**Background**

Home bakers with small kitchens whip cream, beat batter and now and then knead bread dough. Many have no room for a stand mixer. We want a corded hand mixer that is supplied with beaters and dough hooks and is sold through supermarkets and kitchen shops.

**Goals**

- At least five speeds and off, and a momentary full-power boost. Thumb operation.
- Top unloaded tool speed of 1,000 to 1,300 rpm.
- 0.5 Nm at each tool for three minutes in dough.
- Tools reach the bottom of a bowl 120 mm deep, and the two never touch each other.
- No dough hook can be used on the wrong side.
- Each tool resists a 10 N pull. One hand releases both with at most 60 N, never while the motor runs.
- Between jobs the mixer rests with its tools clear of the counter.

**Constraints**

- Body without tools within 220 x 160 x 105 mm, cord guard included. Mass with tools at most 1.4 kg.
- Room for hands up to 100 mm broad, with 20 mm of height for the fingers. The handle bears 80 N pressed down.
- 120 V, 60 Hz, rated input at most 300 W. Two-core cord with a polarised NEMA 1-15 plug, so there is no earth.
- UL 982. A 12 mm test finger must reach nothing live.
- Flour dust, splashes and greasy hands. The tools go in the dishwasher.
- 300,000 a year at a factory cost of at most US$14.

We are a small-appliance maker with assembly lines, a press shop, plastics moulding, painting and pad printing. Our regular suppliers cover castings in several metals, turned and ground parts, sheet metal, rubber, glass, wire and tube forming, springs, gears, electronics, motors, cord sets, heating elements and packaging.

## Design

I measure from a point on the flat nose face, midway between the two tool spindles: x to the rear, y across, z up.

**What the dough and the hand ask**

Two tools at 0.5 Nm and 500 rpm take 52 W. I design for 0.6 Nm each, and for 100 N on the handle where the brief says 80. An induction motor on 60 Hz cannot pass 3,600 rpm and is heavy for its power, so I take a universal motor: 250 W, 24,000 rpm, 54 mm stator, 552 g. It draws 250/120 = 2.1 A.

**Fitting a long motor under a hand**

The motor measures 97 mm from its mounting face to the end of its shaft. Standing it on the gear case, whose lid is 56 mm above the nose face, already makes 153 mm. Finger room and a handle bring that to about 195, against 160 allowed. Lying down, it gives a body 196 mm long and 145 mm high.

A lying motor needs a right-angle drive, a reduction near 21 and two tools that turn in opposite senses. One worm between two equal wheels does all three. Two starts and 42 teeth give 21:1, so 24,000/21 = 1,143 rpm. A single start with 21 teeth of module 1.4 would have stouter teeth, but at the same 9.26 mm pitch diameter the worm's root falls to 5.8 mm over a 5 mm shaft. Module 0.7 leaves 7.5 mm.

Each wheel has a pitch radius of 14.87 mm, so 0.6 Nm puts 40 N on its teeth. The sideways pushes on the worm largely cancel. The thrusts add to 81 N, for which the motor's supplier has yet to rate the bearings. I thicken the acetal teeth by 0.25 mm and take that from the steel thread. The root is then 1.57 mm thick. One tooth loaded at its tip sees 22 MPa if all 7 mm of face works, and about 51 MPa if only the middle 3 mm does. Acetal endures about 30 MPa over a million loads, so unless neighbouring teeth share the load, which has to be worked out, the wheels need a larger module.

The worm is C45 steel, turned, hardened and ground. The wheels are moulded in one piece with their spindles, and the tool socket is drilled to 6.1 mm afterwards. They run in a die-cast zinc frame whose 12 mm motor bore and two 12 mm sleeves are finished in one set-up. A plastic frame would be lighter, but it would creep under the mesh and hold these centres less well. The lid is glass-filled nylon, and the closed case holds food-grade grease.

**Beaters that share the middle of the bowl**

Beaters that clear each other leave an unswept strip. Mine are 51 mm across on 39 mm centres, so they overlap by 12 mm and must stay in step. Each has four blades, and the blades of the two pass between the spindles 48 degrees of turn apart, close to the ideal 45. A moulded bar on each wheel shows this: both bars in line means in step. The beaters stand 138 mm out of the nose. Their loops are 5 x 0.8 mm strip, stamped, formed, riveted at the tip and welded at the top. Everything that meets food is 304 stainless steel, for the dishwasher.

The hooks are 4 mm wire, one wound each way, and each works on one side only. An 11 mm collar on one shank passes the 14 mm nose hole but not the 10 mm one. With that hook in place, only the small hole is left for the other. Used alone, though, a plain hook with two ears would also run in the larger hole. So its shank has four ears, and only the wheel above the small hole has four slots; I mould that wheel in blue. In the other wheel the extra ears land in the socket's mouth, 9.7 mm short, where neither clip nor slots take hold. The beaters keep two ears and fit both wheels: a quarter turn brings their four blades back to the same places, so they stay in step.

**Holding tools, and letting go only at off**

Ears on each 6 mm shank carry the torque: 0.6 Nm over two ears at 3.65 mm radius is 82 N each. A wire clip in the spindle drops into a 4 mm groove near the shank's tip. To leave, a 5.2 mm knob must spread the wire by 0.6 mm. I estimate 12 to 16 N a tool.

A separate eject button would need its own interlock. Instead the speed lever pivots on the ejector itself. Pressed down at off, it drives two prongs 7 mm and pushes the shanks clear of their clips. At any speed a lug under the lever lands on a rib in the grip. The push is about 32 N for two clips and 16 N for the return springs, 48 N together.

**Six speeds without electronics**

A triac would give stepless speed, but it adds a control board, heat and more suppression. The cost aim decides for a tapped field: a wiper on the lever feeds one of six silvered brass contacts, and fewer turns in circuit give more speed. A sprung ball clicks every 10 degrees. At off the wiper's rivet stands 2.3 mm from the first contact. The boost button works a bought microswitch that bypasses one more field section. Lever and ejector are flame-retardant PBT-GF30, since they carry live metal.

**A handle open at the back**

A loop closed at the rear would twist less, but a 20 mm column there cuts the straight finger run from 111 to about 90 mm, and hands are up to 100 mm broad. So the handle is a cantilever from a front post. 100 N at x = 90 bends it by 5.5 Nm at x = 35. The grip's U section alone has a modulus of roughly 330 mm³, which gives 17 MPa. The cover's ten keys close that U into a tube against twist.

The housing is flame-retardant ABS with 2.5 mm walls, moulded with drafted ribs and cored bosses. At this volume slides for the vents and the cord hole pay for themselves. A flat heel plate lets the mixer stand on end. About its lower edge the motor alone gives 552 g x 32 mm, against 115 g x 64 mm for the beaters.

A 38 mm radial fan behind the motor draws air in at the nose and throws it out through the heel. A baffle with a 30 mm eye keeps the two sides apart. I estimate 3.4 L/s; at 150 W of loss that air warms by about 37 K.

With no earth, plastic has to part the tools from the mains: the acetal spindles, the nylon lid and the ABS shells do so. Only round the steel tool clips is it air, about 4 mm to the worm and little more to the frame's posts, which has to be tested.

**Building it**

Motor, switch, cord set, strain relief, screws, washers, spring pin, fan clip, ball and contact rivet are bought. The worm is pinned to the shaft, the motor screwed to the frame and the fan pressed on. Then come the wheels with their clips, the blue one on the side of the small nose hole, the grease and the lid. This drive drops into the lower shell, followed by heel plate, filter board and cord. The ejector arrives with contacts and lever already on it, and a keeper washer holds it while the leads are soldered. The grip slides onto the upper shell from behind, switch and button go in, and the cover is screwed on. The name panel is set in place, the top closes over everything, and four screws go in from below.

**Check against the brief**

- Speeds: met, six and off. Thumb: lever and button lie on top; reach to be tried. Boost: missed below the sixth speed, where it bypasses one field section, which is less than full power. The button has to feed the shortest field directly and yet stay dead at off, so the lever needs a second contact that closes at every speed. Its place, air gaps and leads have to be worked out before release.
- Top speed: 1,143 rpm at the motor's rated speed; unloaded and with boost, to be tested.
- 0.5 Nm for three minutes: not shown. Tooth stress worked at 0.6 Nm; load sharing to be worked out, life and heating to be tested.
- Bowl depth: met, 138 mm with the beaters; the hooks reach further down.
- Tools clear of each other: met for the hooks, which turn within 13 mm of axes 39 mm apart; an estimated 4 mm for the beaters, to be tested.
- Hooks on the right side: met for the plain one, missed for the collared one. In the wrong hole the collared hook stops 4 mm short and the plain one 9.7 mm, so the clip holds neither and they drop out. But the collared hook's ears are by then in the slots, and it turns if the bowl holds it up. A rim 6 mm deep under the small hole has to stop it lower.
- 10 N hold: to be tested; 12 N is near the limit.
- Release: 48 N estimated, to be tested; blocked at every speed. Missed while the motor runs down after off, when the ejector is free. A latch that the turning shaft itself keeps shut has to be worked out and tried before release, with its room beside the drive.
- Resting: met, on the heel, by 17.7 kg mm against 7.4, with the beaters 129 mm up.
- Size: met, 196 x 145 x 94 mm with the cord guard, within 220 x 160 x 105.
- Mass: met, about 1.2 of 1.4 kg.
- Hand: met, 111 mm long for 100 and about 23 mm high at the tightest for 20.
- 80 N on the handle: 17 MPa at 100 N against about 40 for ABS; the key pockets that notch the rim have to be worked in, joints to be tested.
- Supply and input: met, 120 V and 250 W (limit 300) with the specified plug.
- Test finger: vents are 2.4 mm in front and 2.2 mm at the heel, the lever's slot is 8.6 mm wide, and the spindle fills the 14 mm hole to a 1.1 mm gap. Met on paper; UL 982 to be tested.
- Flour, splashes and greasy hands: the lever's drum is closed, but nothing is sealed; to be tested.
- Dishwasher: met by material.
- Cost: not costed; parts and assembly have to be priced against US$14 before release. The tapped field, the single worm and the lever that also ejects serve it; a wheel with its own slots for the plain hook adds to it.

Three needs stay open, and the model has none of the remedies: not the lever's second contact for the boost, nor the latch that holds the ejector until the motor has stopped, nor the rim under the small hole.

Some weak spots remain. The worm has no outboard bearing; its bending with one tool loaded is still to be calculated. The open handle still twists, by an estimated 4.6 degrees at 20 N of side drag, to be tried in dough. Two screw wells in the cover stay open and collect flour; they need plugs. The stator sits directly on the shells, so noise and a fall from the counter need testing.

design.py (build123d, millimetres) builds the pieces and their assembly, and ends with product, the parts list, where each made piece names the folder of its shop programs. Its other words: bodies: what moves as one, the first standing still; joins: how the copies of a body hold; joints: a tree, each at 0 in the pose drawn; holds_by: the pair that keeps a setting, or hand, or load; lifted: off the floor for this move; stops: copies that meet at the end of a range; couples: gears, screws, belts and cables; followers: pushed along until they touch; springs: their two ends; cables: drawn only; order: each copy with the way it comes from, and how far; show: about six seconds of the product at work; comes_out: pulls right out; beside: lies by the product; pushed: stays until it is moved on; bends: pressed aside as the other moves; yearly: how many are made in a year; spec: the ratings, loads, sizes and flows of such a product; lead: screwed in along its way. Part 1 of 2:

FILE: design.py
import functools
import math

from build123d import *


# Shells
WALL, DRAFT = 2.5, 1
SEAM, DECK, LENGTH = 48, 79, 152  # heights of the crease and of the body's back; spindles to heel
SPACING = 39  # of the spindles
FRONT_R, REAR_W = 41.5, 35.5  # half widths at the seam
NOSE_ROW, BELLY_ROW, TAIL_ROW = (-20, 22, 5.5, -2), (5.5, 21, 4.5, 17), (7, 26, 1, 15)  # keel height and half width; tuck and height of the bilge
NOSE_BLEND, NOSE_EDGE, NOSE_HOLES = (4, 42), 2, {-1: 14, 1: 10}  # only the larger hole passes the hook's collar
NOSE_SEAM = (27.8, 0.5, 0.3)  # fine line round the nose face: radius, width, depth
SHROUD_D, SHROUD_TOP = 17.6, 10.6  # closes the nose holes up to the gear frame
POST_TOP, TAIL_TOP, SHOULDER = (14, 134), (17, 82), 33.5
THROAT = [(36, DECK), (21, 80.5), (10, 85.5), (3.5, 96), (3, 108), (5, 119), (12, 127)]  # edge of the hand's opening
VENT_Z, VENT_PITCH, VENT_H, VENT_RIB, VENT_ENDS = 24, 6.2, 2.2, 2.4, (24.5, 25.5, 26.5, 27)
PANEL_W, PANEL_TOP, PANEL_R = 27, 69.5, 9
TOWERS, TOWER_BORE, TOWER_TOP = [(x, s * y) for x, y in ((42, 29.5), (116, 26.5)) for s in (-1, 1)], 7, 56
PLUG_Z, PLUG_SLANT = {42: 18.2, 116: 15}, 49
SADDLES, SADDLE = [(62.5, -19), (62.5, 19)], (10, 7)  # square recesses: the hollows of the motor's seats
CRADLE_W, CRADLE_FOOT = 44, 59  # the rib that holds the stator on its seats
REST_X, REST_D = 127, 6.5  # round recess: the hollow of the board's rest
LIP_H, REBATE = 1.8, 1.2
TOP_DECK, TOP_SCREWS = 117.5, [(-5.5, -9), (-5.5, 9)]
CHANNEL_Z, BACK_SCREWS = 72.2, [(42, 0), (135, 0)]
HEEL_X, HEEL_T, HEEL_EDGE_R, HEEL_PEGS, TONGUE_Z = LENGTH + 0.2, 2.6, 1.2, [(147, -11), (147, 11)], (13, 75.3)
BAFFLE_X, BAFFLE_T, BAFFLE_EYE = 107.5, 2.1, 30  # parts the fan's suction from its discharge
LEAD_RIB_X, LEAD_LANE, LEAD_SLIT = 70, -32.5, 1.4  # the long leads lie in slits along the near wall
BOSS, PILOT, ZINC_PILOT, CLEAR = 6, 2.3, 2.7, 3.2  # for 2.9 tapping screws to ISO 1478

# Handle
RIM, TIP_X, TIP_R, COVER_H = 124.5, 134, 12.5, 6.5  # the cover lies on the rim
CROWN, GRIP_TOP = 82, RIM + 1.5
GRIP_ROWS = [*[(x, DECK, x, CROWN) for x in (156, 145, 130, 104, 80, 60, 45)],  # x and z of the edge, then of the crown
             (32, DECK, 34, 83), (21, 80.5, 28, 85.5), (10, 85.5, 24, 90), (3.5, 96, 22.5, 95.5), (3, 108, 23, 100.5), (5, 119, 27, 104),
             *[(x, GRIP_TOP, crown_x, z) for x, crown_x, z in ((15, 35, 106), (33, 46, 107), (56, 61, 108), (80, 81, 108.5), (100, 100, 109), (118, 118, 110), (TIP_X, TIP_X, 111))]]
COVER_SCREWS = [(72, 0), (128, 0)]
KEY, KEY_INSET, KEY_PLAY, KEYS_X, KEY_DEEP = (9, 2), 2.45, 0.15, range(21, 90, 17), 3  # keys behind the handle's seams
POST_KEY_Z, POST_KEY_X = 103, (7, -1.5)  # height, root and tip
BUTTON_X, BUTTON_D, BUTTON_TOP, BEZEL_H, SWITCH_TOP, TURBO_STROKE = 38, 10, 135, 1.2, 127, 1.4
SWITCH_SIZE, SWITCH_X, TAGS = (19.8, 6.4, 10.2), 2.5, {"COM": -8, "NO": 0.8, "NC": 8}

# Gates of the shells and the grip
GATES = {"lower": (33.6, SEAM - 3), "upper": (33.6, SEAM + 1.4), "grip": (0, CROWN - 1.8)}  # y and z, on the inner half of each rear face
GATE_POCKET, GATE_ROOM, HEEL_RIM = (7, 10), 0.6, 0.6  # size and depth of the heel plate's pockets over them, and the rim that hides these

# Drive
AXIS_Z = 40
MODULE, TEETH, STARTS, WORM_D, FACE, BACKLASH = 0.7, 42, 2, 9.26, 7, 0.15
TOOTH_GAIN, TOOTH_RAMP = 0.25, 1.5  # the plastic teeth are thickened at the cost of the steel thread; each flank follows the helix this far from the middle
HELIX = math.degrees(math.asin(STARTS * MODULE / WORM_D))
LEAD = STARTS * math.pi * MODULE / math.cos(math.radians(HELIX))
WHEEL_R, WORM_ROOT, WORM_TIP = (SPACING - WORM_D) / 2, WORM_D - 2.5 * MODULE, WORM_D + 2 * MODULE
WORM_FLOOR = LEAD / STARTS / 2 + TOOTH_GAIN - 2.5 * MODULE * math.tan(math.radians(20))
WORM_FROM, WORM_TO, WORM_NECK, WORM_NECK_D = -8, 9, 8, 7.3
WORM_BORE, PIN_X, PIN_D, PIN_L = 5.02, 13, 1.5, 8  # the worm slides on the shaft's step, up to its shoulder; a spring pin to ISO 8752 takes torque and thrust
SPINDLE_FOOT, SLEEVE_TOP, HUB_TOP, SLEEVE_BORE, JOURNAL_D, HUB_D = 5, 35.5, 53.8, 12, 11.86, 10
SOCKET, SOCKET_MOUTH, SOCKET_TOP = 6.1, 10, 42.5
MOTOR_X, MOTOR_D, MOTOR_FLATS, MOTOR_STACK, MOTOR_NOSE, MOTOR_L, MOTOR_HOLES = 24, 54, 46, 25, 20, 78, 37
MOTOR_CLEAR, MOTOR_SPIGOT, COIL_HEAD, SHAFT_D, SHAFT_STEP, SHAFT_END = 4.3, 12, 11, 6, 5, 121
FRAME_Z, FRAME_T, FRAME_SCREWS, FRAME_POSTS = 31, 2.5, [(22, -28), (22, 28)], [(-12.4, 0), (18.5, -10), (18.5, 10)]
BULKHEAD, LOCK_WASHER = 3.15, (4.1, 7.6, 0.9)  # DIN 127 B: bore, outside, thickness
CASE_R, CASE_W, CASE_WALL, CASE_FOOT = 16.1, 23.7, 1.1, 34.3  # inside of the gear case round the wheels and beside the motor screws
PLATE_Z, PLATE_T, COLLAR_FOOT, LEAD_FORK = 54, 2, 49, (22.5, -18)
FAN_X, FAN_D, FAN_H, FAN_T, FAN_BORE, BLADES, BLADE_L = 118, 38, 8.6, 1.5, 5.96, 9, 9
RING, RING_X = (4, 9, 0.7), FAN_X + 0.75  # E-clip to DIN 6799: groove, outside, thickness
CLIP_Z, CLIP_WIRE, CLIP_R, CLIP_EYE, CLIP_BEND, CLIP_WRAP, CLIP_LEG = 47, 1.2, 5.62, 4, 2.5, 70, 6

# Speed switch and ejector; their own x is the mixer's, y is up, z the pivot
PIVOT_Z, LEVER_R, LEVER_W, TAB_R, TAB_LEAN = 121.5, 15.5, 8, 23.5, 8
OFF, STEP, SPEEDS, SECTOR_MARGIN = -36, 10, 6, 8  # angle of the wiper's arm from plumb
BOARD_FACE, BOARD_BACK, HEAD_R, PIVOT_D, CAP_R, CAP_T = -1, -3.2, 6.5, 5.8, 14.3, 1.4
CAP_LEAD_IN, CAP_SHEAR = 0.5, 0.2  # the cap's shear joint: depth of the mouth that centres it, and the step that melts as it is welded in
LOCK_R, LOCK_LUG, LOCK_GAP, LOCK_Y, LOCK_FOOT = 13.5, (3, 4), 0.7, -9.2, 98
CONTACT_R, CONTACT_LAG, CONTACT_W, CONTACT_T = 27, 1, 2.8, 0.8  # the lag widens the air gap at off
CONTACT_TOE, CONTACT_LEG, CONTACT_BEND, TAG_L, TAG_EYE = 2, 3, 0.8, 7.2, (5.7, 1.2)
RIVET_D, RIVET_H, RIVET_DOME, RIVET_SHANK = 3, 0.8, 6, 1.5  # the wiper's silver contact
NOTCH_R, CREST_R, RAIL_R, RAIL_TOP, ARM_R = 33, 31.4, 34.6, 6.2, 31.2  # the detent's notches meet in crests, with flanks of 30 degrees
BALL, BALL_Z, BALL_R, POCKET_R = 3, 4.7, 31.28, 21.2
WIPER_T, WIPER_PEGS, WIPER_KNEE, WIPER_FOOT, WIPER_BEND, WIRE_EYE = 0.2, (7.3, 10.6), 13.5, 24.5, 1, (10.3, 5)
WIPER_DROP = 2 - BOARD_FACE - CONTACT_T - RIVET_H - WIPER_T
WIPER_RISE = math.degrees(math.atan2(WIPER_DROP, WIPER_FOOT - WIPER_KNEE))
LEAD_EYES = [(x, y) for x in (-5, 3.5, 10) for y in (-37, -39.8)]  # the tap leads are laced through these
YOKE_Z, YOKE_TOP, PRONG_D, STROKE, KEEPER = 74, 80, 3.8, 7, (-4.9, -11.5, 80)  # a washer on the keeper post holds the ejector before the housing is shut
SPRINGS = {"eject": (0.8, 8.6, 8, 23.5, YOKE_Z - PLATE_Z - PLATE_T), "detent": (0.35, 2.8, 14, 12.5, 9), "turbo": (0.4, 5.5, 4, 9.5, 6.5)}  # wire, outside, coils, free, fitted

# Mains
VOLTS, WATTS = 120, 250
PCB_AT, PCB_SIZE, PCB_T, PCB_HOLES = (123, 0, 20), (26, 38), 1.6, [(17, -14), (17, 14)]
PADS = {"live in": (20.6, 6), "live out": (8.5, -16.8), "neutral in": (3.5, 16.8), "neutral out": (8.5, 16.8)}
CORD_AT, CORD_HOLE, CORD_FLATS, CORD_PANEL, CORD_GUARD, CORD_PAD = Pos(136, 36.6, 37) * Rot(-90, 0, 0), 12.7, 11.4, 2.3, 16, 18

# Tools; their own z = 0 is the shank's tip
SHANK, TIP_Z, GROOVE_D = 6, 52, 4
TIP = [(3.4, 0), (5.2, 1.6), (5.2, 3.8), (GROOVE_D, 4.6), (GROOVE_D, 5.4), (SHANK, 9.5)]  # diameter and depth of lead-in, knob, clip groove and taper
EAR_AT, EAR_L, EAR_T, EAR_SPAN, EAR_ROOT = 39, 5, 1.5, 8.6, 1.9
BEATER_L, SPIGOT, SPIGOT_L, RIVET_HEAD, PHASE = 187.5, 2.5, 3.8, (4, 1.2), 24
LOOP_H, LOOP_TOP, LOOP_FOOT, BEND_TOP, BEND_FOOT, STRIP_W, STRIP_T, LOOP_END = 80, 26.5, 21, 12, 15, 5, 0.8, (3.2, 4)
HOOK_SHANK, HOOK_WIRE, HOOK_SOCKET, HOOK_BORE, HOOK_NECK, HOOK_TAIL = 96, 4, 10, 3.96, 17, 15
HOOK_BENDS = [(0, 55, 8), (144, 100, 9), (76, 58, 14), *[(41, 58, 14)] * 6, (120, 53, 7), (-75, 16, 95), (0, 168, 7)]  # turn, bend, radius
STAKE_AT, STAKE_D, STAKE_DEEP = 3, 2, 0.45  # near the wire's end, where it bends least
COLLAR_AT, COLLAR_D, COLLAR_H, COLLAR_EDGE, COLLAR_BORE = 48, 11, 3, 0.6, 5.98  # pressed on a knurl

FLIP = Rot(180, 0, 0)
PIVOT = Pos(0, 0, PIVOT_Z) * Rot(90, 0, 0)
LEVER = Rot(0, 0, OFF)
ARM = Rot(0, 0, -90) * Pos(0, 0, 2) * FLIP  # the inner face of the lever's arm
POCKET = Location(Plane((0, -POCKET_R, BALL_Z), z_dir=(0, -1, 0)))  # the floor of the detent's pocket
CONTACTS = [Rot(0, 0, OFF - 90 + k * STEP + CONTACT_LAG) * Pos(CONTACT_R, 0, BOARD_FACE) * Rot(0, 0, 180 * (k - 1)) for k in range(1, SPEEDS + 1)]  # tags in two rows
SPINDLES = [(0, -SPACING / 2), (0, SPACING / 2)]
UP, DOWN = (Align.CENTER, Align.CENTER, Align.MIN), (Align.CENTER, Align.CENTER, Align.MAX)
SUB = Mode.SUBTRACT


def sin(degrees):
    return math.sin(math.radians(degrees))


def cos(degrees):
    return math.cos(math.radians(degrees))


def mix(a, b, t):
    return [p + (q - p) * t for p, q in zip(a, b)]


def level(places, z):
    return Locations(*[(x, y, z) for x, y in places])


def peg(d, h, draft=DRAFT):
    """A drafted pin, d across on z = 0; it hangs down if h is negative."""
    return Solid.make_cone(d / 2, d / 2 - abs(h) * math.tan(math.radians(draft)), abs(h), Plane((0, 0, 0), z_dir=(0, 0, h)))


def rib(x, y, h, draft=DRAFT):
    """A drafted block, x by y on z = 0; it hangs down if h is negative."""
    return Solid.extrude_taper(Face.make_rect(x, y, Plane((0, 0, 0), (1, 0, 0), (0, 0, h))), (0, 0, h), draft)


def slab(z0, z1, x0=-100, x1=200, half=100):
    return Solid.make_box(x1 - x0, 2 * half, z1 - z0, Plane((x0, -half, z0)))


# Sculpted bodies


def aft(x):
    """0 at the spindles, 1 at the heel."""
    return (x / LENGTH) ** 1.3


def seam_width(x):
    return FRONT_R + (REAR_W - FRONT_R) * aft(x)


def flank_width(x, z):
    y, top = mix(POST_TOP, TAIL_TOP, aft(x))
    t = (z - SEAM) / (top - SEAM)
    return (1 - t) ** 2 * seam_width(x) + 2 * t * (1 - t) * SHOULDER + t * t * y


def handle_width(x):
    front = flank_width(0, RIM)
    return front + (TIP_R - front) * (x / TIP_X) ** 2


def belly_row(x):
    t = min(max((x - NOSE_BLEND[0]) / (NOSE_BLEND[1] - NOSE_BLEND[0]), 0), 1)
    return mix(NOSE_ROW, mix(BELLY_ROW, TAIL_ROW, aft(x)), t * t * (3 - 2 * t))


def section(x, poles):
    """A face across x, between the curve of these (y, z) poles and its mirror image."""
    sides = [Edge.make_bezier(*[Vector(x, s * y, z) for y, z in poles]) for s in (1, -1)]
    return Face(Wire(sides + [Edge.make_line(sides[0] @ t, sides[1] @ t) for t in (0, 1) if poles[-t][0]]))


def lofted(faces, front=True, rear=False):
    """A loft whose ends are closed by half a turn of the end section."""
    ends = [(faces[0], Keep.BOTTOM)] * front + [(faces[-1], Keep.TOP)] * rear
    caps = [Solid.revolve(face.split(Plane.XZ, keep), 180, Axis((face.center().X, 0, 0), (0, 0, 1))) for face, keep in ends]
    return Solid.make_loft([face.outer_wire() for face in faces]).fuse(*caps)


@functools.cache
def lower_body(wall=0):
    faces = []
    for x in [*range(0, 48, 4), 49, 56, 66, 80, 100, 120, 140, LENGTH + 2 + wall]:
        keel, flat, tuck, bilge = belly_row(x)
        w, floor = seam_width(x) - wall, keel + wall * math.hypot(1, belly_row(x + 1)[0] - keel)
        faces.append(section(x, [(0, floor), (flat - 0.5 * wall, floor), (w - tuck, bilge + 0.5 * wall), (w + 0.02 * wall, SEAM + 0.2 * wall)]))
    return lofted(faces).split(Plane.XY.offset(wall))


@functools.cache
def upper_body(wall=0):
    faces = []
    for x in [0, 5, 12, 22, 36, 55, 80, 105, 130, LENGTH + 2 + wall]:
        y, top = mix(POST_TOP, TAIL_TOP, aft(x))
        faces.append(section(x, [(seam_width(x) - wall, SEAM - 0.15 * wall), (SHOULDER - wall, (SEAM + top) / 2 - 0.4 * wall), (y - 0.85 * wall, top - 0.5 * wall)]))
    return lofted(faces)


@functools.cache
def grip_body(wall=0):
    faces = []
    for x, z, crown_x, crown_z in GRIP_ROWS:
        w = (flank_width(x, z) if z < RIM else handle_width(x)) - wall
        h = math.hypot(crown_x - x, crown_z - z) - wall
        place = Pos(x, 0, z) * Rot(0, math.degrees(math.atan2(crown_x - x, crown_z - z)), 0)
        faces.append(place * section(0, [(0, h), (0.6 * w, h), (w, 0.6 * h), (w + 0.3, -1.5 - 0.4 * wall)]))
    return lofted(faces, front=False, rear=True)


@functools.cache
def cover_body(wall=0):
    faces = []
    for x in (0, 30, 65, 100, TIP_X):
        w, h = handle_width(x) - 1.3 * wall, COVER_H - wall
        faces.append(section(x, [(0, RIM + h), (0.5 * w, RIM + h), (0.85 * w, RIM + 0.6 * h), (w + 0.1 * wall, RIM - 0.2 * wall)]))
    return lofted(faces, rear=True)


@functools.cache
def opening(gap=0):
    """The hand's room behind the post and above the deck."""
    with BuildPart() as room:
        with BuildSketch(Plane.XZ):
            with BuildLine():
                Spline(*THROAT, tangents=((-1, 0), (1, 1)))
                Polyline(THROAT[-1], (THROAT[-1][0], 150), (190, 150), (190, DECK), THROAT[0])
            make_face()
        extrude(amount=90, both=True)
    return Pos(gap, 0, 0) * room.part


@functools.cache
def seam_plan(inset, z0, z1):
    """The outline of the seam, set in, as a prism."""
    with BuildPart() as prism:
        with BuildSketch(Plane.XY.offset(z0)):
            with BuildLine():
                sides = [Spline(*[(x, s * (seam_width(x) - inset)) for x in (0, 8, 20, 45, 80, 120, 160)]) for s in (1, -1)]
                ThreePointArc(sides[0] @ 0, (inset - FRONT_R, 0), sides[1] @ 0)
                Line(sides[0] @ 1, sides[1] @ 1)
            make_face()
        extrude(amount=z1 - z0, dir=(0, 0, 1))
    return prism.part


@functools.cache
def vents():
    with BuildPart() as slots:
        with BuildSketch(Plane.YZ.offset(-FRONT_R - 2)):
            for row, end in enumerate(VENT_ENDS):
                with Locations(*[(s * (end + VENT_RIB / 2) / 2, VENT_Z + row * VENT_PITCH) for s in (-1, 1)]):
                    SlotOverall(end - VENT_RIB / 2, VENT_H + 0.2)
        extrude(amount=21, taper=0.6)
    return slots.part


@functools.cache
def panel_outline(gap):
    w, top = PANEL_W + gap, PANEL_TOP + gap
    with BuildPart() as prism:
        with BuildSketch(Plane.YZ.offset(-15)) as face:
            half = [(w + 3, SEAM - 3), (w + 3, SEAM + 0.8), (w, SEAM + 3), (w - 0.6, top)]
            Polygon(*half, *[(-y, z) for y, z in reversed(half)], align=None)
            fillet(face.vertices().group_by(Axis.Y)[-1], PANEL_R + gap)
            fillet(face.vertices().group_by(Axis.Y)[2], 3 - gap)
        extrude(amount=-30)
    return prism.part


@functools.cache
def lip():
    return seam_plan(REBATE + 0.15, SEAM - LIP_H, SEAM) - seam_plan(WALL - 0.15, SEAM - 3, SEAM + 1)


def motor_round(gap):
    return Solid.make_cylinder(MOTOR_D / 2 + gap, 100, Plane((MOTOR_X, 0, AXIS_Z), z_dir=(1, 0, 0)))


def recesses(grow=0):
    """The hollows of the underside, or with grow their walls."""
    with BuildPart() as hollows:
        with level(SADDLES, 4):
            add(rib(SADDLE[0] + 2 * grow, SADDLE[1] + 2 * grow, 24))
        add(motor_round(2.1 - grow), mode=SUB)
        with Locations((REST_X, 0, 4)):
            add(peg(REST_D + 2 * grow, PCB_AT[2] - 6 + grow))
    return hollows.part


def wells(grow=0):
    """The counterbores of the shell screws, or with grow their towers."""
    with BuildPart() as bores:
        with level(TOWERS, 6):
            add(peg(TOWER_BORE + 0.25 + 2 * grow, TOWER_TOP - 7.8 + grow, 0.6))
    return bores.part


def cord_hole():
    """The strain relief bushing's hole, round with two flats."""
    with BuildPart() as hole:
        with BuildSketch():
            Circle(CORD_HOLE / 2)
            Rectangle(CORD_HOLE, CORD_FLATS, mode=Mode.INTERSECT)
        extrude(amount=-CORD_PANEL - 0.2)
    return CORD_AT * hole.part


def cord_relief():
    """Thins the wall behind that hole."""
    with BuildPart() as relief:
        with BuildSketch():
            Circle(7.4)
            Polygon((7.35, 0), (-7.35, 0), (-7.8, -13), (7.8, -13), align=None)
        extrude(amount=-5, dir=(0, 0, 1))
    return CORD_AT * Pos(0, 0, -CORD_PANEL) * Rot(-0.6, 0, 0) * relief.part


def baffle_eye():
    return Solid.make_cylinder(BAFFLE_EYE / 2, 10, Plane((BAFFLE_X - 5, 0, AXIS_Z), z_dir=(1, 0, 0)))


def window_lead_in():
    """Steers the lever and the ejector's guide into their window as the housing closes."""
    return Pos(0, 0, TOP_DECK) * (rib(2 * LEVER_R - 2, LEVER_W + 3, 1.4, 40) + Pos(0, 3.5, 0) * rib(7, 7, 1.4, 40))


def on_rim(shape, xs):
    """Copies along both edges of the handle, their +y outward."""
    turns = {x: math.degrees(math.atan(handle_width(x + 0.5) - handle_width(x - 0.5))) for x in xs}
    return [Pos(x, s * (handle_width(x) - KEY_INSET), RIM) * Rot(0, 0, s * (turn + 90) - 90) * shape for x, turn in turns.items() for s in (-1, 1)]


def rim_keys(gap=0):
    """Keys under the cover's edges that close the handle into a tube against twist, or with gap their pockets in the grip."""
    return on_rim(Pos(0, 0, 1) * rib(KEY[0] + 2 * gap, KEY[1] + 2 * gap, -1 - KEY_DEEP - gap, 2), KEYS_X)


def post_keys(gap=0):
    """Keys on the grip's flanks that slide into the post, or with gap their pockets."""
    (root, tip), y = POST_KEY_X, flank_width(0, POST_KEY_Z)
    lean = math.degrees(math.atan(y - flank_width(0, POST_KEY_Z + 1)))
    key = Rot(0, -90, 0) * rib(KEY[0] + 2 * gap, KEY[1] + 2 * gap, root - tip + 2 * gap)
    return [Pos(root, s * (y - KEY_INSET / cos(lean)), POST_KEY_Z) * Rot(s * lean, 0, 0) * key for s in (-1, 1)]


def channel(grow=0):
    """The trough in the deck that the grip's bosses slide along, or with grow its walls."""
    with BuildPart() as trough:
        with BuildSketch(Plane.XY.offset(CHANNEL_Z - grow)):
            with Locations((BACK_SCREWS[0][0] + 65, 0)):
                SlotCenterToCenter(130, BOSS + 0.4 + 2 * grow)
        extrude(amount=8 + grow, taper=-3)
    return trough.part

# Housing


def make_lower_shell():
    with BuildPart() as ribs:  # the baffle's lower half, and a rib for the leads
        add(Pos(BAFFLE_X, 0, 5) * rib(BAFFLE_T, 80, SEAM - 5, 0.6))
        add(Pos(LEAD_RIB_X, LEAD_LANE - 3, 12) * rib(BAFFLE_T, 12, SEAM - 12, 0.6))
        add([baffle_eye(), Pos(BAFFLE_X, 0, AXIS_Z) * rib(8, BAFFLE_EYE + 0.1, 10, -DRAFT)], mode=SUB)
        with level([(x, LEAD_LANE) for x in (LEAD_RIB_X, BAFFLE_X)], SEAM - 6.5):
            add(rib(6, LEAD_SLIT, 7, -0.6), mode=SUB)
        add(slab(SEAM - LIP_H - 0.3, 60) - seam_plan(WALL + 0.1, 40, 70), mode=SUB)
    with BuildPart() as inside:
        add(wells(1.8))
        add(recesses(2))
        with level(FRAME_SCREWS, FRAME_Z):
            add(Pos(0, 0, -30) * peg(BOSS + 0.6, 30, 0.6))
        span = TOWERS[0][0] - FRAME_SCREWS[0][0]
        with level([(x + span / 2, y) for x, y in FRAME_SCREWS], 10):
            add(rib(span, BAFFLE_T, FRAME_Z - 10.5, 0.6))  # ties these bosses to the towers
        with level([(PCB_AT[0] + x, y) for x, y in PCB_HOLES], 4):
            add(peg(BOSS + 0.4, PCB_AT[2] - 4))
        add(peg(BOSS + 1.2, FRAME_Z, 0.6))  # takes the gear frame's peg
        with level(SPINDLES, 1):
            add(peg(SHROUD_D, SHROUD_TOP - 1))
        with level(HEEL_PEGS, 5):
            add([peg(3.6, TONGUE_Z[0] - 3), peg(BOSS, TONGUE_Z[0] - 6.3)])  # the heel plate rests on the shoulders
        add(ribs.part)
        add(lower_body(WALL / 2) + slab(SEAM, 70), mode=Mode.INTERSECT)
    with BuildPart() as shell:
        add(lower_body())
        fillet(shell.faces().sort_by(Axis.Z)[0].edges(), NOSE_EDGE)
        add(CORD_AT * peg(CORD_PAD, -3.5, -20))  # seat of the cord's bushing
        add(lower_body(WALL), mode=SUB)
        add(seam_plan(REBATE, SEAM - LIP_H - 0.2, SEAM + 1), mode=SUB)
        add(inside.part)
        with BuildPart():  # rib behind the panel
            with BuildSketch(Plane.XZ):
                Polygon((-34.5, 20), (-32.5, 20), (-33.2, 60), (2.8 - flank_width(0, 60), 60), (2.7 - FRONT_R, SEAM), (2.7 - FRONT_R, SEAM - 2.5), (-40, SEAM - 2.5), (-38.3, 35), align=None)
            extrude(amount=1, both=True)
            add(Pos(-36, 0, 19) * rib(12, 1.9, 42, 0.6), mode=Mode.INTERSECT)
        add([vents(), wells(), recesses()], mode=SUB)
        for side, d in NOSE_HOLES.items():
            with Locations((0, side * SPACING / 2, 0)):
                Cylinder(d / 2, 8, mode=SUB)
        with level(SPINDLES, WALL):
            add(peg(NOSE_HOLES[-1], SHROUD_TOP, -DRAFT), mode=SUB)
        with level(TOWERS, TOWER_TOP):
            Cylinder(CLEAR / 2, 8, mode=SUB)
        with level(FRAME_SCREWS, FRAME_Z):
            add(peg(PILOT + 0.1, -13, 0.6), mode=SUB)
        with level([(PCB_AT[0] + x, y) for x, y in PCB_HOLES], 11):
            Cylinder(PILOT / 2, 10, align=UP, mode=SUB)
        with Locations((0, 0, FRAME_Z)):
            add(peg(3.6, WALL - FRAME_Z, 0.6), mode=SUB)
        add([cord_hole(), cord_relief()], mode=SUB)
        with BuildSketch():
            Circle(NOSE_SEAM[0] + NOSE_SEAM[1] / 2)
            Circle(NOSE_SEAM[0] - NOSE_SEAM[1] / 2, mode=SUB)
        extrude(amount=NOSE_SEAM[2], mode=SUB)
        split(bisect_by=Plane.YZ.offset(LENGTH), keep=Keep.BOTTOM)
    return shell.part


def make_upper_shell():
    with BuildPart() as room:
        add(upper_body(WALL))
        add([slab(TOP_DECK, 150), slab(DECK - WALL, 150, THROAT[0][0] - 4), channel(2.2)], mode=SUB)
        with level(TOWERS, 82):
            add(peg(BOSS + 0.6, TOWER_TOP - 82, 0.6), mode=SUB)
        with level(HEEL_PEGS, DECK):
            add(peg(3.5, TONGUE_Z[1] - DECK - 2), mode=SUB)
        with Locations((-28.6, 0, 104)):
            add(rib(6.7, 2.2, PANEL_TOP - 104, 0.6), mode=SUB)  # backs the panel's tab
        add(Pos(BAFFLE_X, 0, DECK) * rib(BAFFLE_T, 80, SEAM - 1 - DECK, 0.6) - baffle_eye(), mode=SUB)  # the baffle's upper half
        add(Pos(SADDLES[0][0], 0, DECK) * rib(BAFFLE_T, CRADLE_W, CRADLE_FOOT - DECK, 0.6) - motor_round(0.1), mode=SUB)  # holds the stator down
    with BuildPart() as shell:
        add(upper_body())
        add(opening(), mode=SUB)
        split(bisect_by=Plane.XY.offset(RIM), keep=Keep.BOTTOM)
        add(room.part, mode=SUB)
        add(lip())
        add([panel_outline(0.1), channel(), *post_keys(KEY_PLAY)], mode=SUB)
        with BuildSketch(Plane.XY.offset(TOP_DECK + WALL)):  # well under the cover
            with Locations((10, 0)):
                SlotCenterToCenter(20, 31.6)
        extrude(amount=6, taper=-3, mode=SUB)
        with Locations((0, 0, TOP_DECK + WALL + 6)):  # window for the lever and guide for the ejector
            add(rib(2 * LEVER_R + 0.6, LEVER_W + 1, -10), mode=SUB)
            with Locations((0, 4, 0)):
                add(rib(4.8, 6.8, -10), mode=SUB)
        add(window_lead_in(), mode=SUB)
        with level(TOP_SCREWS, TOP_DECK):
            Cylinder(CLEAR / 2, 6, mode=SUB)
        with level(BACK_SCREWS, CHANNEL_Z):
            Cylinder(CLEAR / 2, 6, mode=SUB)
        with level(TOWERS, TOWER_TOP):
            add(peg(PILOT + 0.1, 13, 0.6), mode=SUB)
        split(bisect_by=Plane.YZ.offset(LENGTH), keep=Keep.BOTTOM)
    return shell.part


def make_panel():
    with BuildPart() as panel:
        add(upper_body())
        add(upper_body(WALL), mode=SUB)
        add(lip())
        add(panel_outline(-0.1), mode=Mode.INTERSECT)
        with BuildSketch(Plane.XZ.rotated((0, 0, -12))):  # tab behind the upper shell
            Polygon(*[(inset - flank_width(0, PANEL_TOP + dz), PANEL_TOP + dz) for inset, dz in ((2, -4), (2, -0.1), (2.9, -0.1), (2.9, 3), (4.2, 3), (4.2, -4))], align=None)
        revolve(revolution_arc=24)
    return panel.part


def make_grip():
    switch_x, foot = BUTTON_X + SWITCH_X, SWITCH_TOP - SWITCH_SIZE[2]
    with BuildPart() as inside:
        with level(COVER_SCREWS, 102):
            add([peg(BOSS + 0.7, RIM - 104), rib(18, 1.7, RIM - 106, 0.6)])
        with level([(switch_x - 3.8, 0), (switch_x + 4.4, 0)], 102):
            add(rib(1.6, 11, foot - 96, 0.6))
        with level([(switch_x - 10.8, 0), (switch_x + 10.8, 0)], 102):
            add(rib(1.8, 5, foot - 96, 0.6))
        with Locations((switch_x, 0, foot)):
            Box(18, 6.6, 10, align=UP, mode=SUB)
        with Locations((LOCK_LUG[0] / 2 + LOCK_GAP + 13, LOCK_Y, LOCK_FOOT)):  # rib that blocks ejection while the motor runs
            add(rib(26, 2.2, 17, 0.6))
        with Locations(PIVOT):
            Cylinder(LOCK_R + LOCK_LUG[1] / 2 + 0.4, 30, mode=SUB)
        with level(BACK_SCREWS, CROWN - 1):
            add(peg(BOSS + 0.3, CHANNEL_Z - CROWN + 1))
        add(on_rim(Pos(0, -1.5, -13) * rib(1.9, 5, 13, 0.6), KEYS_X[1:]))  # keep the cover's keys in their pockets
        add(grip_body(WALL - 0.5) + slab(60, DECK + 0.5) + slab(LOCK_FOOT - 1, RIM, 0, 12, 12), mode=Mode.INTERSECT)
    with BuildPart() as grip:
        add(grip_body())
        add(grip_body(WALL), mode=SUB)
        add(opening(0.1), mode=Mode.INTERSECT)
        split(bisect_by=Plane.XY.offset(RIM), keep=Keep.BOTTOM)
        split(bisect_by=Plane.YZ.offset(LENGTH), keep=Keep.BOTTOM)
        add([inside.part, *post_keys()])
        add(rim_keys(KEY_PLAY), mode=SUB)
        with level(COVER_SCREWS, RIM):
            add(peg(PILOT + 0.1, -10.5, 0.6), mode=SUB)
        with level(BACK_SCREWS, DECK + 1.2):
            Cylinder(PILOT / 2, 12, align=DOWN, mode=SUB)
    return grip.part


def lever_slot():
    """Behind, it follows the drum, so that no well is left; in front, the tab swings down into it."""
    with BuildPart() as slot:
        with BuildSketch(Plane.XZ):
            with Locations((0, PIVOT_Z)):
                Circle(LEVER_R + 0.3)
                Polygon((-LEVER_R - 0.3, 0), (13, 0), (13, 17), (-LEVER_R - 0.3, 17), align=None)
        extrude(amount=LEVER_W / 2 + 0.3, both=True)
    return slot.part


def make_cover():
    top = RIM + COVER_H
    with BuildPart() as inside:
        with level(TOP_SCREWS, top):
            add([peg(BOSS + 0.2, TOP_DECK + WALL - top), rib(12, 1.6, TOP_DECK + WALL - top)])
        with level(COVER_SCREWS, top):
            add(peg(10, -COVER_H - 2))
        with Locations((BUTTON_X + 10, 0, top)):
            add(rib(1.6, 6, SWITCH_TOP - top))  # holds the turbo switch down
        add(cover_body(1) + slab(100, RIM), mode=Mode.INTERSECT)
    with BuildPart() as cover:
        add(cover_body())
        add(cover_body(2.2), mode=SUB)
        add([inside.part, *rim_keys()])
        with Locations((BUTTON_X, 0, top - 1)):
            add(peg(BUTTON_D + 7, BEZEL_H + 1, 35))
        with Locations((BUTTON_X, 0, SWITCH_TOP + TURBO_STROKE + 1.2)):
            add([peg(BUTTON_D + 3, -3, -DRAFT), peg(BUTTON_D + 0.45, 5, -DRAFT)], mode=SUB)
        add(lever_slot(), mode=SUB)
        with level(COVER_SCREWS, top + 1):
            add(peg(6.4, -COVER_H - 1), mode=SUB)
            Cylinder(CLEAR / 2, 20, mode=SUB)
        with level(TOP_SCREWS, TOP_DECK + 10):
            Cylinder(PILOT / 2, 10, align=DOWN, mode=SUB)
        with BuildPart(mode=SUB):  # ticks for off and the six speeds
            with level([(LEVER_R * sin(TAB_LEAN - k * STEP), LEVER_W / 2 + 2.7) for k in range(SPEEDS + 1)], RIM):
                Box(0.6, 3, COVER_H, align=UP)
            add(cover_body(0.3), mode=SUB)
    return cover.part


def heel_outline():
    with BuildSketch() as outline:
        with BuildLine():
            keel, flat, tuck, bilge = TAIL_ROW
            edge = flank_width(LENGTH, DECK)
            Bezier((0, keel), (flat, keel), (REAR_W - tuck, bilge), (REAR_W, SEAM))
            Spline(*[(flank_width(LENGTH, z), z) for z in (SEAM, 58, 69, DECK)])
            Bezier((edge, DECK), (edge - 3, CROWN - 1), (edge / 2, CROWN), (0, CROWN))
            mirror(about=Plane.YZ)
        make_face()
    return outline.sketch


def gate_pockets():
    """Room in the heel plate for the gate vestiges of both shells and the grip."""
    with BuildPart() as pockets:
        with BuildSketch(Plane.YZ.offset(HEEL_X)):
            with Locations(*GATES.values()):
                Rectangle(*GATE_POCKET)
            for inward in (Pos(-HEEL_RIM, 0), Pos(0, -HEEL_RIM)):
                add(inward * heel_outline(), mode=Mode.INTERSECT)
        extrude(amount=GATE_ROOM)
    return pockets.part


def make_heel():
    with BuildPart() as heel:
        with BuildSketch(Plane.YZ.offset(HEEL_X)):
            add(heel_outline())
        extrude(amount=HEEL_T)
        fillet(heel.faces().sort_by(Axis.X)[-1].edges(), HEEL_EDGE_R)
        add(gate_pockets(), mode=SUB)
        with BuildSketch(Plane.YZ.offset(HEEL_X)):  # air outlets
            with Locations((0, AXIS_Z + 5)), GridLocations(22, VENT_PITCH, 2, 7):
                SlotOverall(22 - VENT_RIB, VENT_H)
        extrude(amount=HEEL_T, mode=SUB)
        for z in TONGUE_Z:  # tongues on the shells' pegs
            with level([(HEEL_X, y) for _, y in HEEL_PEGS], z):
                add(Rot(0, -90, 0) * rib(2.2, 9, 9))
            with level(HEEL_PEGS, z):
                Cylinder(1.8, 4, mode=SUB)
    return heel.part


def make_screw_plug():
    with BuildPart() as plug:
        with Locations((0, 0, -5)):
            add(peg(TOWER_BORE + 0.18, 14, 0.6))
        split(bisect_by=Plane.XY.rotated((0, -PLUG_SLANT, 0)))
        with Locations((0, 0, 5.5), (0, 0, 7.5)):
            Torus(TOWER_BORE / 2 - 0.5, 0.7)  # soft rings that grip the bore
        with BuildPart(mode=SUB):  # hollow
            with Locations((0, 0, 9)):
                add(peg(TOWER_BORE - 3, -12))
            split(bisect_by=Plane.XY.rotated((0, -PLUG_SLANT, 0)).offset(1.2))
    return plug.part


# Drive


def case_plan(grow, z, length=MOTOR_X):
    """The outline of the gear case's inside at height z, grown outward."""
    with BuildSketch() as plan:
        SlotOverall(SPACING + 2 * (CASE_R + grow), 2 * (CASE_R + grow), rotation=90)
        Rectangle(length, 2 * (CASE_W + grow), align=(Align.MIN, Align.CENTER))
        fillet(plan.vertices().filter_by_position(Axis.X, 5, 20), 3 - grow)
    return Pos(0, 0, z) * plan.sketch


def make_gear_frame(reamed=True):
    """A pan that keeps the grease under the wheels; its bulkhead is the case's rear wall and centres the motor."""
    with BuildPart() as frame:
        extrude(case_plan(-0.05, FRAME_Z, MOTOR_X + 1), SLEEVE_TOP - FRAME_Z, taper=DRAFT)
        extrude(case_plan(-1.8, FRAME_Z + FRAME_T), 3, taper=-3, mode=SUB)
        with BuildSketch(Plane.XY.offset(FRAME_Z)):
            with Locations(*[(x - 8, y) for x, y in FRAME_SCREWS]):
                SlotOverall(26, 9)
        extrude(amount=FRAME_T)
        with level(SPINDLES, FRAME_Z):
            add([peg(17, -20), peg(17, SLEEVE_TOP - FRAME_Z, 2)])
        with Locations((MOTOR_X - 1.3, 0, FRAME_Z)):
            add(rib(4, MOTOR_FLATS + 1, PLATE_Z - FRAME_Z - 0.1))
        with Locations((MOTOR_X, 0, FRAME_Z)):
            Box(5, MOTOR_FLATS + 1.5, 50, align=(Align.MIN, Align.CENTER, Align.CENTER), mode=SUB)  # the motor's seat
        with level(FRAME_POSTS, FRAME_Z):
            add(peg(BOSS + 0.7, PLATE_Z - FRAME_Z))
        with level([(x + 1.8, y) for x, y in FRAME_POSTS[1:]], FRAME_Z):
            add(rib(3.6, 5.8, PLATE_Z - FRAME_Z - 0.1))  # ties the rear posts to the bulkhead
        with Locations((0, 0, FRAME_Z)):
            add(peg(3.45, -4))
        with level(FRAME_POSTS, PLATE_Z):
            add(peg(ZINC_PILOT, -8.5, 1.2), mode=SUB)
        with level(FRAME_POSTS, FRAME_Z):
            add(peg(3.4, 12.5, 1.5), mode=SUB)
        with level(SPINDLES, FRAME_Z):
            if reamed:
                Cylinder(SLEEVE_BORE / 2, 50, mode=SUB)
            else:
                add([peg(SLEEVE_BORE - 1.4, h, -1.3) for h in (5, -21)], mode=SUB)
        with level(FRAME_SCREWS, FRAME_Z):
            Cylinder(CLEAR / 2, 8, mode=SUB)
        with BuildSketch(Plane.YZ.offset(MOTOR_X)):
            with Locations((0, AXIS_Z)):
                Circle(MOTOR_SPIGOT / 2 - (0 if reamed else 0.6))
                with GridLocations(MOTOR_HOLES, 0, 2, 1):
                    Circle(MOTOR_CLEAR / 2)
        extrude(amount=-3.5, mode=SUB)
    return frame.part


def make_gear_plate():
    """The gear case's insulating lid. Its skirt laps the frame's pan; it carries the wheels' hubs and guides the ejector."""
    top, stop = PLATE_Z + PLATE_T, YOKE_Z - STROKE
    with BuildPart() as plate:
        extrude(case_plan(CASE_WALL, CASE_FOOT, 30), top - CASE_FOOT, taper=0.6)
        extrude(case_plan(0, CASE_FOOT, 30), PLATE_Z - CASE_FOOT, taper=0.6, mode=SUB)
        split(bisect_by=Plane.YZ.offset(MOTOR_X), keep=Keep.BOTTOM)
        with level(SPINDLES, PLATE_Z):
            add([peg(HUB_D + 3.4, COLLAR_FOOT - PLATE_Z), peg(PRONG_D + 2.9, stop - PLATE_Z, 0.6)])
            add([peg(HUB_D + 0.05, -6, -0.6), peg(PRONG_D + 0.25, 14, -0.6)], mode=SUB)
        with level(SPINDLES, stop - 0.5):
            add(peg(PRONG_D + 0.3, 0.6, -35), mode=SUB)  # lead-in for the prongs
        with Locations((*KEEPER[:2], top)):
            add(peg(BOSS + 0.5, KEEPER[2] - top, 0.6))
        with Locations((*KEEPER[:2], PLATE_Z)):
            add(peg(3.4, 17, 0.6), mode=SUB)
        with Locations(KEEPER):
            add(peg(PILOT + 0.15, -7.5, 0.6), mode=SUB)
        with Locations((*LEAD_FORK, top)):
            add(rib(1.8, 7, 9, 0.6))
            with Locations((0, 0, 2)):
                add(rib(4, LEAD_SLIT, 8, -0.6), mode=SUB)  # grips the leads that come down the post
        with level(FRAME_POSTS, PLATE_Z):
            Cylinder(CLEAR / 2, 6, mode=SUB)
    return plate.part


def make_worm():
    """Along z, the wheels' plane at z = 0."""
    root, depth = WORM_ROOT / 2, WORM_TIP / 2 + 0.1 - WORM_ROOT / 2
    with BuildSketch(Plane.XZ) as gap:
        Polygon(*[(root + r, s * (WORM_FLOOR / 2 + r * math.tan(math.radians(20)))) for r, s in ((0, 1), (0, -1), (depth, -1), (depth, 1))], align=None)
    turn = sweep(gap.sketch, Helix(LEAD, LEAD, WORM_D / 2), is_frenet=True)
    with BuildPart() as worm:
        with Locations((0, 0, WORM_FROM)):
            Cylinder(WORM_TIP / 2, WORM_TO - WORM_FROM, align=UP)
        for k in range(-3, 3):
            for start in (0, 180):
                add(Pos(0, 0, k * LEAD) * Rot(0, 0, start) * turn, mode=SUB)
        with Locations((0, 0, WORM_TO)):
            Cylinder(WORM_NECK_D / 2, WORM_NECK, align=UP)
        Cylinder(WORM_BORE / 2, 40, mode=SUB)
        with Locations((0, 0, PIN_X)):
            Cylinder(PIN_D / 2, PIN_L, rotation=(0, 90, 0), mode=SUB)
    return worm.part


def tooth_ring(z):
    """The wheel's outline at height z from its middle. A flank follows the worm's helix on the side where that gives it draft, and so wraps the thread."""
    alpha = math.atan(math.tan(math.radians(20)) / cos(HELIX))
    lean = math.copysign(min(abs(z), TOOTH_RAMP), z) * math.tan(math.radians(HELIX)) / WHEEL_R
    radii = (WHEEL_R - 1.25 * MODULE, WHEEL_R, WHEEL_R + MODULE)
    rolls = [math.acos(min(WHEEL_R * math.cos(alpha) / r, 1)) for r in radii]
    halves = [math.pi / 2 / TEETH + (TOOTH_GAIN - BACKLASH) / 2 / WHEEL_R + math.tan(alpha) - alpha - math.tan(a) + a for a in rolls]
    turns = [(math.radians(90 - PHASE + 360 * k / TEETH) + lean * (s * z < 0), s) for k in range(TEETH) for s in (-1, 1)]
    flanks = [[Vector(r * math.cos(turn + s * h), r * math.sin(turn + s * h), AXIS_Z + z) for r, h in zip(radii, halves)][::-s] for turn, s in turns]
    return Wire([e for a, b in zip(flanks, flanks[1:] + flanks[:1]) for e in (Edge.make_three_point_arc(*a), Edge.make_line(a[2], b[0]))])


def clip_slot():
    return slab(CLIP_Z - CLIP_WIRE / 2 - 0.12, CLIP_Z + CLIP_WIRE / 2 + 0.12, GROOVE_D / 2, 20, 7)

def make_worm_wheel(drilled=True, pairs=1):
    with BuildPart() as wheel:
        add(Solid.make_loft([tooth_ring(z) for z in (-FACE / 2, -TOOTH_RAMP, 0, TOOTH_RAMP, FACE / 2)], ruled=True))
        with Locations((0, 0, AXIS_Z + FACE / 2)):
            add(peg(2 * WHEEL_R - 6, 2.5 - FACE, 2), mode=SUB)
        with Locations(Pos(0, 0, AXIS_Z - 1) * Rot(0, 0, -PHASE)):
            add(rib(1.5, 2 * WHEEL_R - 5, 2))  # timing bar: the beaters are in step when the bars of both wheels are in line
        with BuildSketch(Plane.XY.offset(SPINDLE_FOOT)):
            Circle(JOURNAL_D / 2)
            Rectangle(JOURNAL_D, JOURNAL_D - 0.3, mode=Mode.INTERSECT)  # the flats carry grease, and keep the parting lines off the journal
        extrude(amount=SLEEVE_TOP + 0.1 - SPINDLE_FOOT)
        with Locations((0, 0, SLEEVE_TOP + 0.1)):
            Cylinder(7.5, 2, align=UP)  # thrust shoulder
        with Locations((0, 0, AXIS_Z - 2)):
            add(peg(HUB_D + 0.2, HUB_TOP - AXIS_Z + 2, 0.6))
        with Locations((0, 0, SOCKET_TOP)):
            add(peg(SOCKET, HUB_TOP - SOCKET_TOP, -0.6), mode=SUB)
            add(Solid.make_cylinder(SOCKET / 2, SOCKET_TOP, Plane.YX) if drilled else peg(SOCKET - 1, -SOCKET_TOP, -0.6), mode=SUB)
        with Locations((0, 0, SPINDLE_FOOT)):
            add(peg(SOCKET_MOUTH, 3, 40), mode=SUB)  # funnel for the tool's tip
            for pair in range(pairs):  # slots for the ears; only the wheel with two pairs takes the plain hook
                add(Rot(0, 0, 90 * pair) * rib(EAR_SPAN + 0.6, EAR_T + 0.4, TIP_Z - EAR_AT + EAR_L / 2 + 0.1 - SPINDLE_FOOT, 0.6), mode=SUB)
        add(clip_slot(), mode=SUB)
    return wheel.part


def bent_wire(d, start, heading, toward, feed, bends, tail):
    """Round wire that runs straight, through (turn, bend, radius) bends, and straight again."""
    heading, toward = Vector(heading), Vector(toward)
    edges = [Edge.make_line(start, Vector(start) + heading * feed)]
    for turn, angle, r in bends:
        toward, p = toward * cos(turn) + heading.cross(toward) * sin(turn), edges[-1] @ 1
        edges.append(Edge.make_three_point_arc(*[p + heading * r * sin(a) + toward * r * (1 - cos(a)) for a in (0, angle / 2, angle)]))
        heading, toward = heading * cos(angle) + toward * sin(angle), toward * cos(angle) - heading * sin(angle)
    edges.append(Edge.make_line(edges[-1] @ 1, edges[-1] @ 1 + heading * tail))
    with BuildPart() as wire:
        with BuildSketch(Plane(start, z_dir=edges[0] % 0)):
            Circle(d / 2)
        sweep(path=Wire(edges))
    return wire.part


def clip_path():
    """An R-clip: a straight leg through the spindle's slot, an eye, and a bow that snaps round the spindle's back."""
    leg, knee = (GROOVE_D + CLIP_WIRE) / 2, Vector(-cos(CLIP_WRAP / 2), sin(CLIP_WRAP / 2)) * (CLIP_R + CLIP_BEND)
    past = math.degrees(math.acos((leg - CLIP_EYE - knee.X) / (CLIP_EYE + CLIP_BEND)))
    bends = [(0, 90, CLIP_EYE), (0, 90 + past, CLIP_EYE), (180, past + CLIP_WRAP / 2, CLIP_BEND), (180, CLIP_WRAP, CLIP_R), (180, CLIP_WRAP, CLIP_BEND)]
    return (leg, -CLIP_LEG, 0), (0, 1, 0), (-1, 0, 0), CLIP_LEG + knee.Y + (CLIP_EYE + CLIP_BEND) * sin(past), bends, 1


def make_tool_clip():
    return bent_wire(CLIP_WIRE, *clip_path())


def make_fan():
    """Radial, behind the motor: it sucks air from the front vents over the motor and through the baffle's eye, and throws it out to the heel."""
    with BuildPart() as fan:
        Cylinder(FAN_D / 2, FAN_T, align=UP)
        with Locations((0, 0, FAN_T)):
            add(peg(10, FAN_H - FAN_T))
            with PolarLocations((FAN_D - BLADE_L) / 2 - 0.2, BLADES):
                add(rib(BLADE_L, FAN_T, FAN_H - FAN_T))
        with BuildSketch():
            Circle(FAN_BORE / 2)
            with Locations((SHAFT_D / 2, 0)):
                Rectangle(1, 4, mode=SUB)  # pressed on the shaft's flat
        extrude(amount=FAN_H, mode=SUB)
    return fan.part


# Controls


def on_arm(r, angle=OFF):
    return r * sin(angle), -r * cos(angle)


def sector(r, start, end):
    return Face(Wire([Edge.make_line((0, 0), on_arm(r, start)), Edge.make_three_point_arc(*[on_arm(r, a) for a in (start, (start + end) / 2, end)]), Edge.make_line(on_arm(r, end), (0, 0))]))


def make_lever(staked=True):
    """Its arm points to -y."""
    side, edge = LEVER_W / 2, SPEEDS * STEP + SECTOR_MARGIN
    with BuildPart() as lever:
        with Locations((0, 0, side)):
            add(peg(2 * LEVER_R, -LEVER_W, 0.6))
        with Locations((0, 0, -side)):
            add(peg(2 * LEVER_R - 3.8, LEVER_W - 2, 0.6), mode=SUB)
            Cylinder(CAP_R, CAP_LEAD_IN, align=UP, mode=SUB)
            Cylinder(CAP_R - CAP_SHEAR, CAP_T, align=UP, mode=SUB)
        with BuildSketch(Plane.XY.offset(side - 2)):  # the drum's ends stop on the ejector's edges
            add(sector(30, -edge, edge))
        extrude(amount=-LEVER_W, taper=-0.6, mode=SUB)
        with BuildSketch(Plane.XY.offset(side)):  # arm
            Rectangle(5.8, 2 * ARM_R, align=(Align.CENTER, Align.MAX))
            Circle(ARM_R, mode=Mode.INTERSECT)
        extrude(amount=-2)
        with BuildSketch(Plane.XY.offset(side)):  # detent housing
            with Locations((0, 1.4 - POCKET_R)):
                Rectangle(5.8, ARM_R, align=(Align.CENTER, Align.MAX))
            Circle(ARM_R, mode=Mode.INTERSECT)
        extrude(amount=BALL_Z + 2.7 - side, taper=0.6)
        add(POCKET * peg(BALL + 0.1, 12, -0.6), mode=SUB)
        with BuildSketch(Plane.XY.offset(side).rotated((0, 0, -TAB_LEAN - OFF))) as tab:
            Polygon((-2.3, LEVER_R - 0.5), (2.3, LEVER_R - 0.5), (2, TAB_R), (-2, TAB_R), align=None)
            fillet(tab.vertices().sort_by_distance((0, 0, side))[-2:], 1.8)
        extrude(amount=-LEVER_W, taper=0.6)
        with Locations((0, 0, 2)):  # hub and lock lug
            add(peg(10.4, BOARD_FACE - 2))
        with Locations((0, 0, side)):
            add(Rot(0, 0, -OFF) * Pos(0, -LOCK_R) * rib(*LOCK_LUG, 1.1 - LOCK_Y - side, 0.6))
            add(peg(7.5, -3), mode=SUB)
        Cylinder(PIVOT_D / 2 + 0.1, 10, mode=SUB)
        with Locations(ARM * Pos(WIRE_EYE)):  # eye that keeps the flexing off the live wire's joint
            Cylinder(0.75, 6, mode=SUB)
        with level([(0, -r) for r in WIPER_PEGS], 2):  # heat-staked over the wiper
            Cylinder(0.8, WIPER_T + (0 if staked else 2), align=DOWN)
            if staked:
                with Locations((0, 0, -WIPER_T)):
                    Cylinder(1.4, 0.65, align=DOWN)
    return lever.part


def make_lever_cap():
    """Closes the drum's far side to below the handle's top."""
    edge = SPEEDS * STEP + SECTOR_MARGIN + 2
    with BuildPart() as cap:
        with BuildSketch(Plane.XY.offset(-LEVER_W / 2)):
            Circle(CAP_R)
            Circle(HEAD_R + 0.4, mode=SUB)
            add(sector(30, -edge, edge), mode=SUB)
        extrude(amount=CAP_T)
    return cap.part


def make_ejector():
    neck, deck = YOKE_TOP - PIVOT_Z, TOP_DECK - PIVOT_Z
    ends = OFF - SECTOR_MARGIN, OFF + SPEEDS * STEP + SECTOR_MARGIN
    with BuildPart() as rail:  # greased notches for the detent ball
        with BuildSketch(Plane.XY.offset(BOARD_FACE)):
            add(sector(RAIL_R, *ends))
        extrude(amount=RAIL_TOP - BOARD_FACE, dir=(0, 0, 1), taper=0.6)
        with BuildSketch(Plane.XY.offset(BOARD_FACE)):
            Polygon((0, 5), *[on_arm(NOTCH_R if k % 2 == 0 else CREST_R, OFF + k * STEP / 2) for k in range(-1, 2 * SPEEDS + 2)], align=None)
            Circle(CREST_R)
        extrude(amount=RAIL_TOP - BOARD_FACE, dir=(0, 0, 1), taper=-0.6, mode=SUB)
    with BuildPart() as ejector:
        with BuildSketch(Plane.XY.offset(BOARD_FACE)):
            add(sector(RAIL_R, *ends))
            Circle(HEAD_R)
            Polygon((-9, -28), (-7.5, neck), (-3, neck), (-3, neck - 5), (3, neck - 5), (3, neck), (12.5, neck), (14, -28), align=None)
        extrude(amount=BOARD_BACK - BOARD_FACE, dir=(0, 0, 1))
        add(rail.part)
        with Locations((0, 0, BOARD_FACE)):
            Cylinder(PIVOT_D / 2, 2.1, align=UP)
        with Locations((0, deck + 2.7, BOARD_BACK)):
            add(rib(4.2, 12, -3.8))  # slides in the upper shell's guide
        with Locations((0, deck - 1.5, BOARD_BACK - 3.8)):
            add(rib(3.8, 3, -2.5, 0))  # upper stop
        with Locations((0, 0, 2)):
            Cylinder(PILOT / 2, 7.6, align=DOWN, mode=SUB)
        with Locations(*CONTACTS), Locations((CONTACT_LEG, 0, 0)):
            Box(CONTACT_T + 0.2, CONTACT_W + 0.1, 6, mode=SUB)
            Box(CONTACT_T / 2 + CONTACT_BEND, CONTACT_W + 0.1, 2 * CONTACT_BEND, align=(Align.MAX, Align.CENTER, Align.CENTER), mode=SUB)  # room for the bend
        with Locations(Rot(0, 0, OFF - 90) * Pos(CONTACT_R, 0, BOARD_FACE)):  # at off the wiper rests on a pad, beyond an air slot
            Box(4, 4.2, CONTACT_T, align=UP)
            with Locations((-0.7, 2.7, 0)):
                Box(5.6, 1.2, 6, mode=SUB)
        with level(LEAD_EYES, BOARD_FACE):
            Cylinder(0.75, 6, mode=SUB)
        with Locations(PIVOT.inverse()):
            with BuildPart(mode=Mode.PRIVATE) as yoke:
                with BuildSketch(Plane.YZ):
                    half = [(3, YOKE_Z - 6), (14.5, YOKE_Z), (SPACING / 2, YOKE_Z), (SPACING / 2, YOKE_TOP - 1.5), (7, YOKE_TOP - 0.3)]
                    Polygon(*half, *[(-y, z) for y, z in reversed(half)], align=None)
                extrude(amount=1.4, both=True)
                with level(SPINDLES, YOKE_Z):
                    Cylinder(4.6, 2, align=UP)  # spring seats
                    Cylinder(PRONG_D / 2, YOKE_Z - TIP_Z - 0.8, align=DOWN)
                chamfer(yoke.edges().group_by(Axis.Z)[0], 0.5)
            add(yoke.part)
    return ejector.part


def make_contact(staked=True):
    """A strip that lies on the ejector and goes through it as a solder tag with an eye."""
    outer, inner, back = CONTACT_LEG + CONTACT_T / 2, CONTACT_LEG - CONTACT_T / 2, BOARD_BACK - BOARD_FACE
    with BuildPart() as contact:
        with BuildSketch(Plane.XZ) as side:
            Polygon((-CONTACT_TOE, 0), (inner, 0), (inner, -TAG_L), (outer, -TAG_L), (outer, CONTACT_T), (-CONTACT_TOE, CONTACT_T), align=None)
            fillet(side.vertices().sort_by_distance((outer, CONTACT_T))[0], CONTACT_BEND + CONTACT_T)
            fillet(side.vertices().sort_by_distance((inner, 0))[0], CONTACT_BEND)
        extrude(amount=CONTACT_W / 2, both=True)
        with Locations((CONTACT_LEG, 0, -TAG_EYE[0])):
            Cylinder(TAG_EYE[1] / 2, 2, rotation=(0, 90, 0), mode=SUB)
        if staked:  # both edges are staked out behind the ejector
            with Locations((CONTACT_LEG, 0, back)):
                Box(CONTACT_T, CONTACT_W + 1, 0.7, align=DOWN)
                with level([(0, -CONTACT_W / 2), (0, CONTACT_W / 2)], -0.7):
                    Box(CONTACT_T, 1, 0.7, align=DOWN, mode=SUB)
    return contact.part


def wiper_line():
    """Length of the sloping finger."""
    return WIPER_DROP / sin(WIPER_RISE)
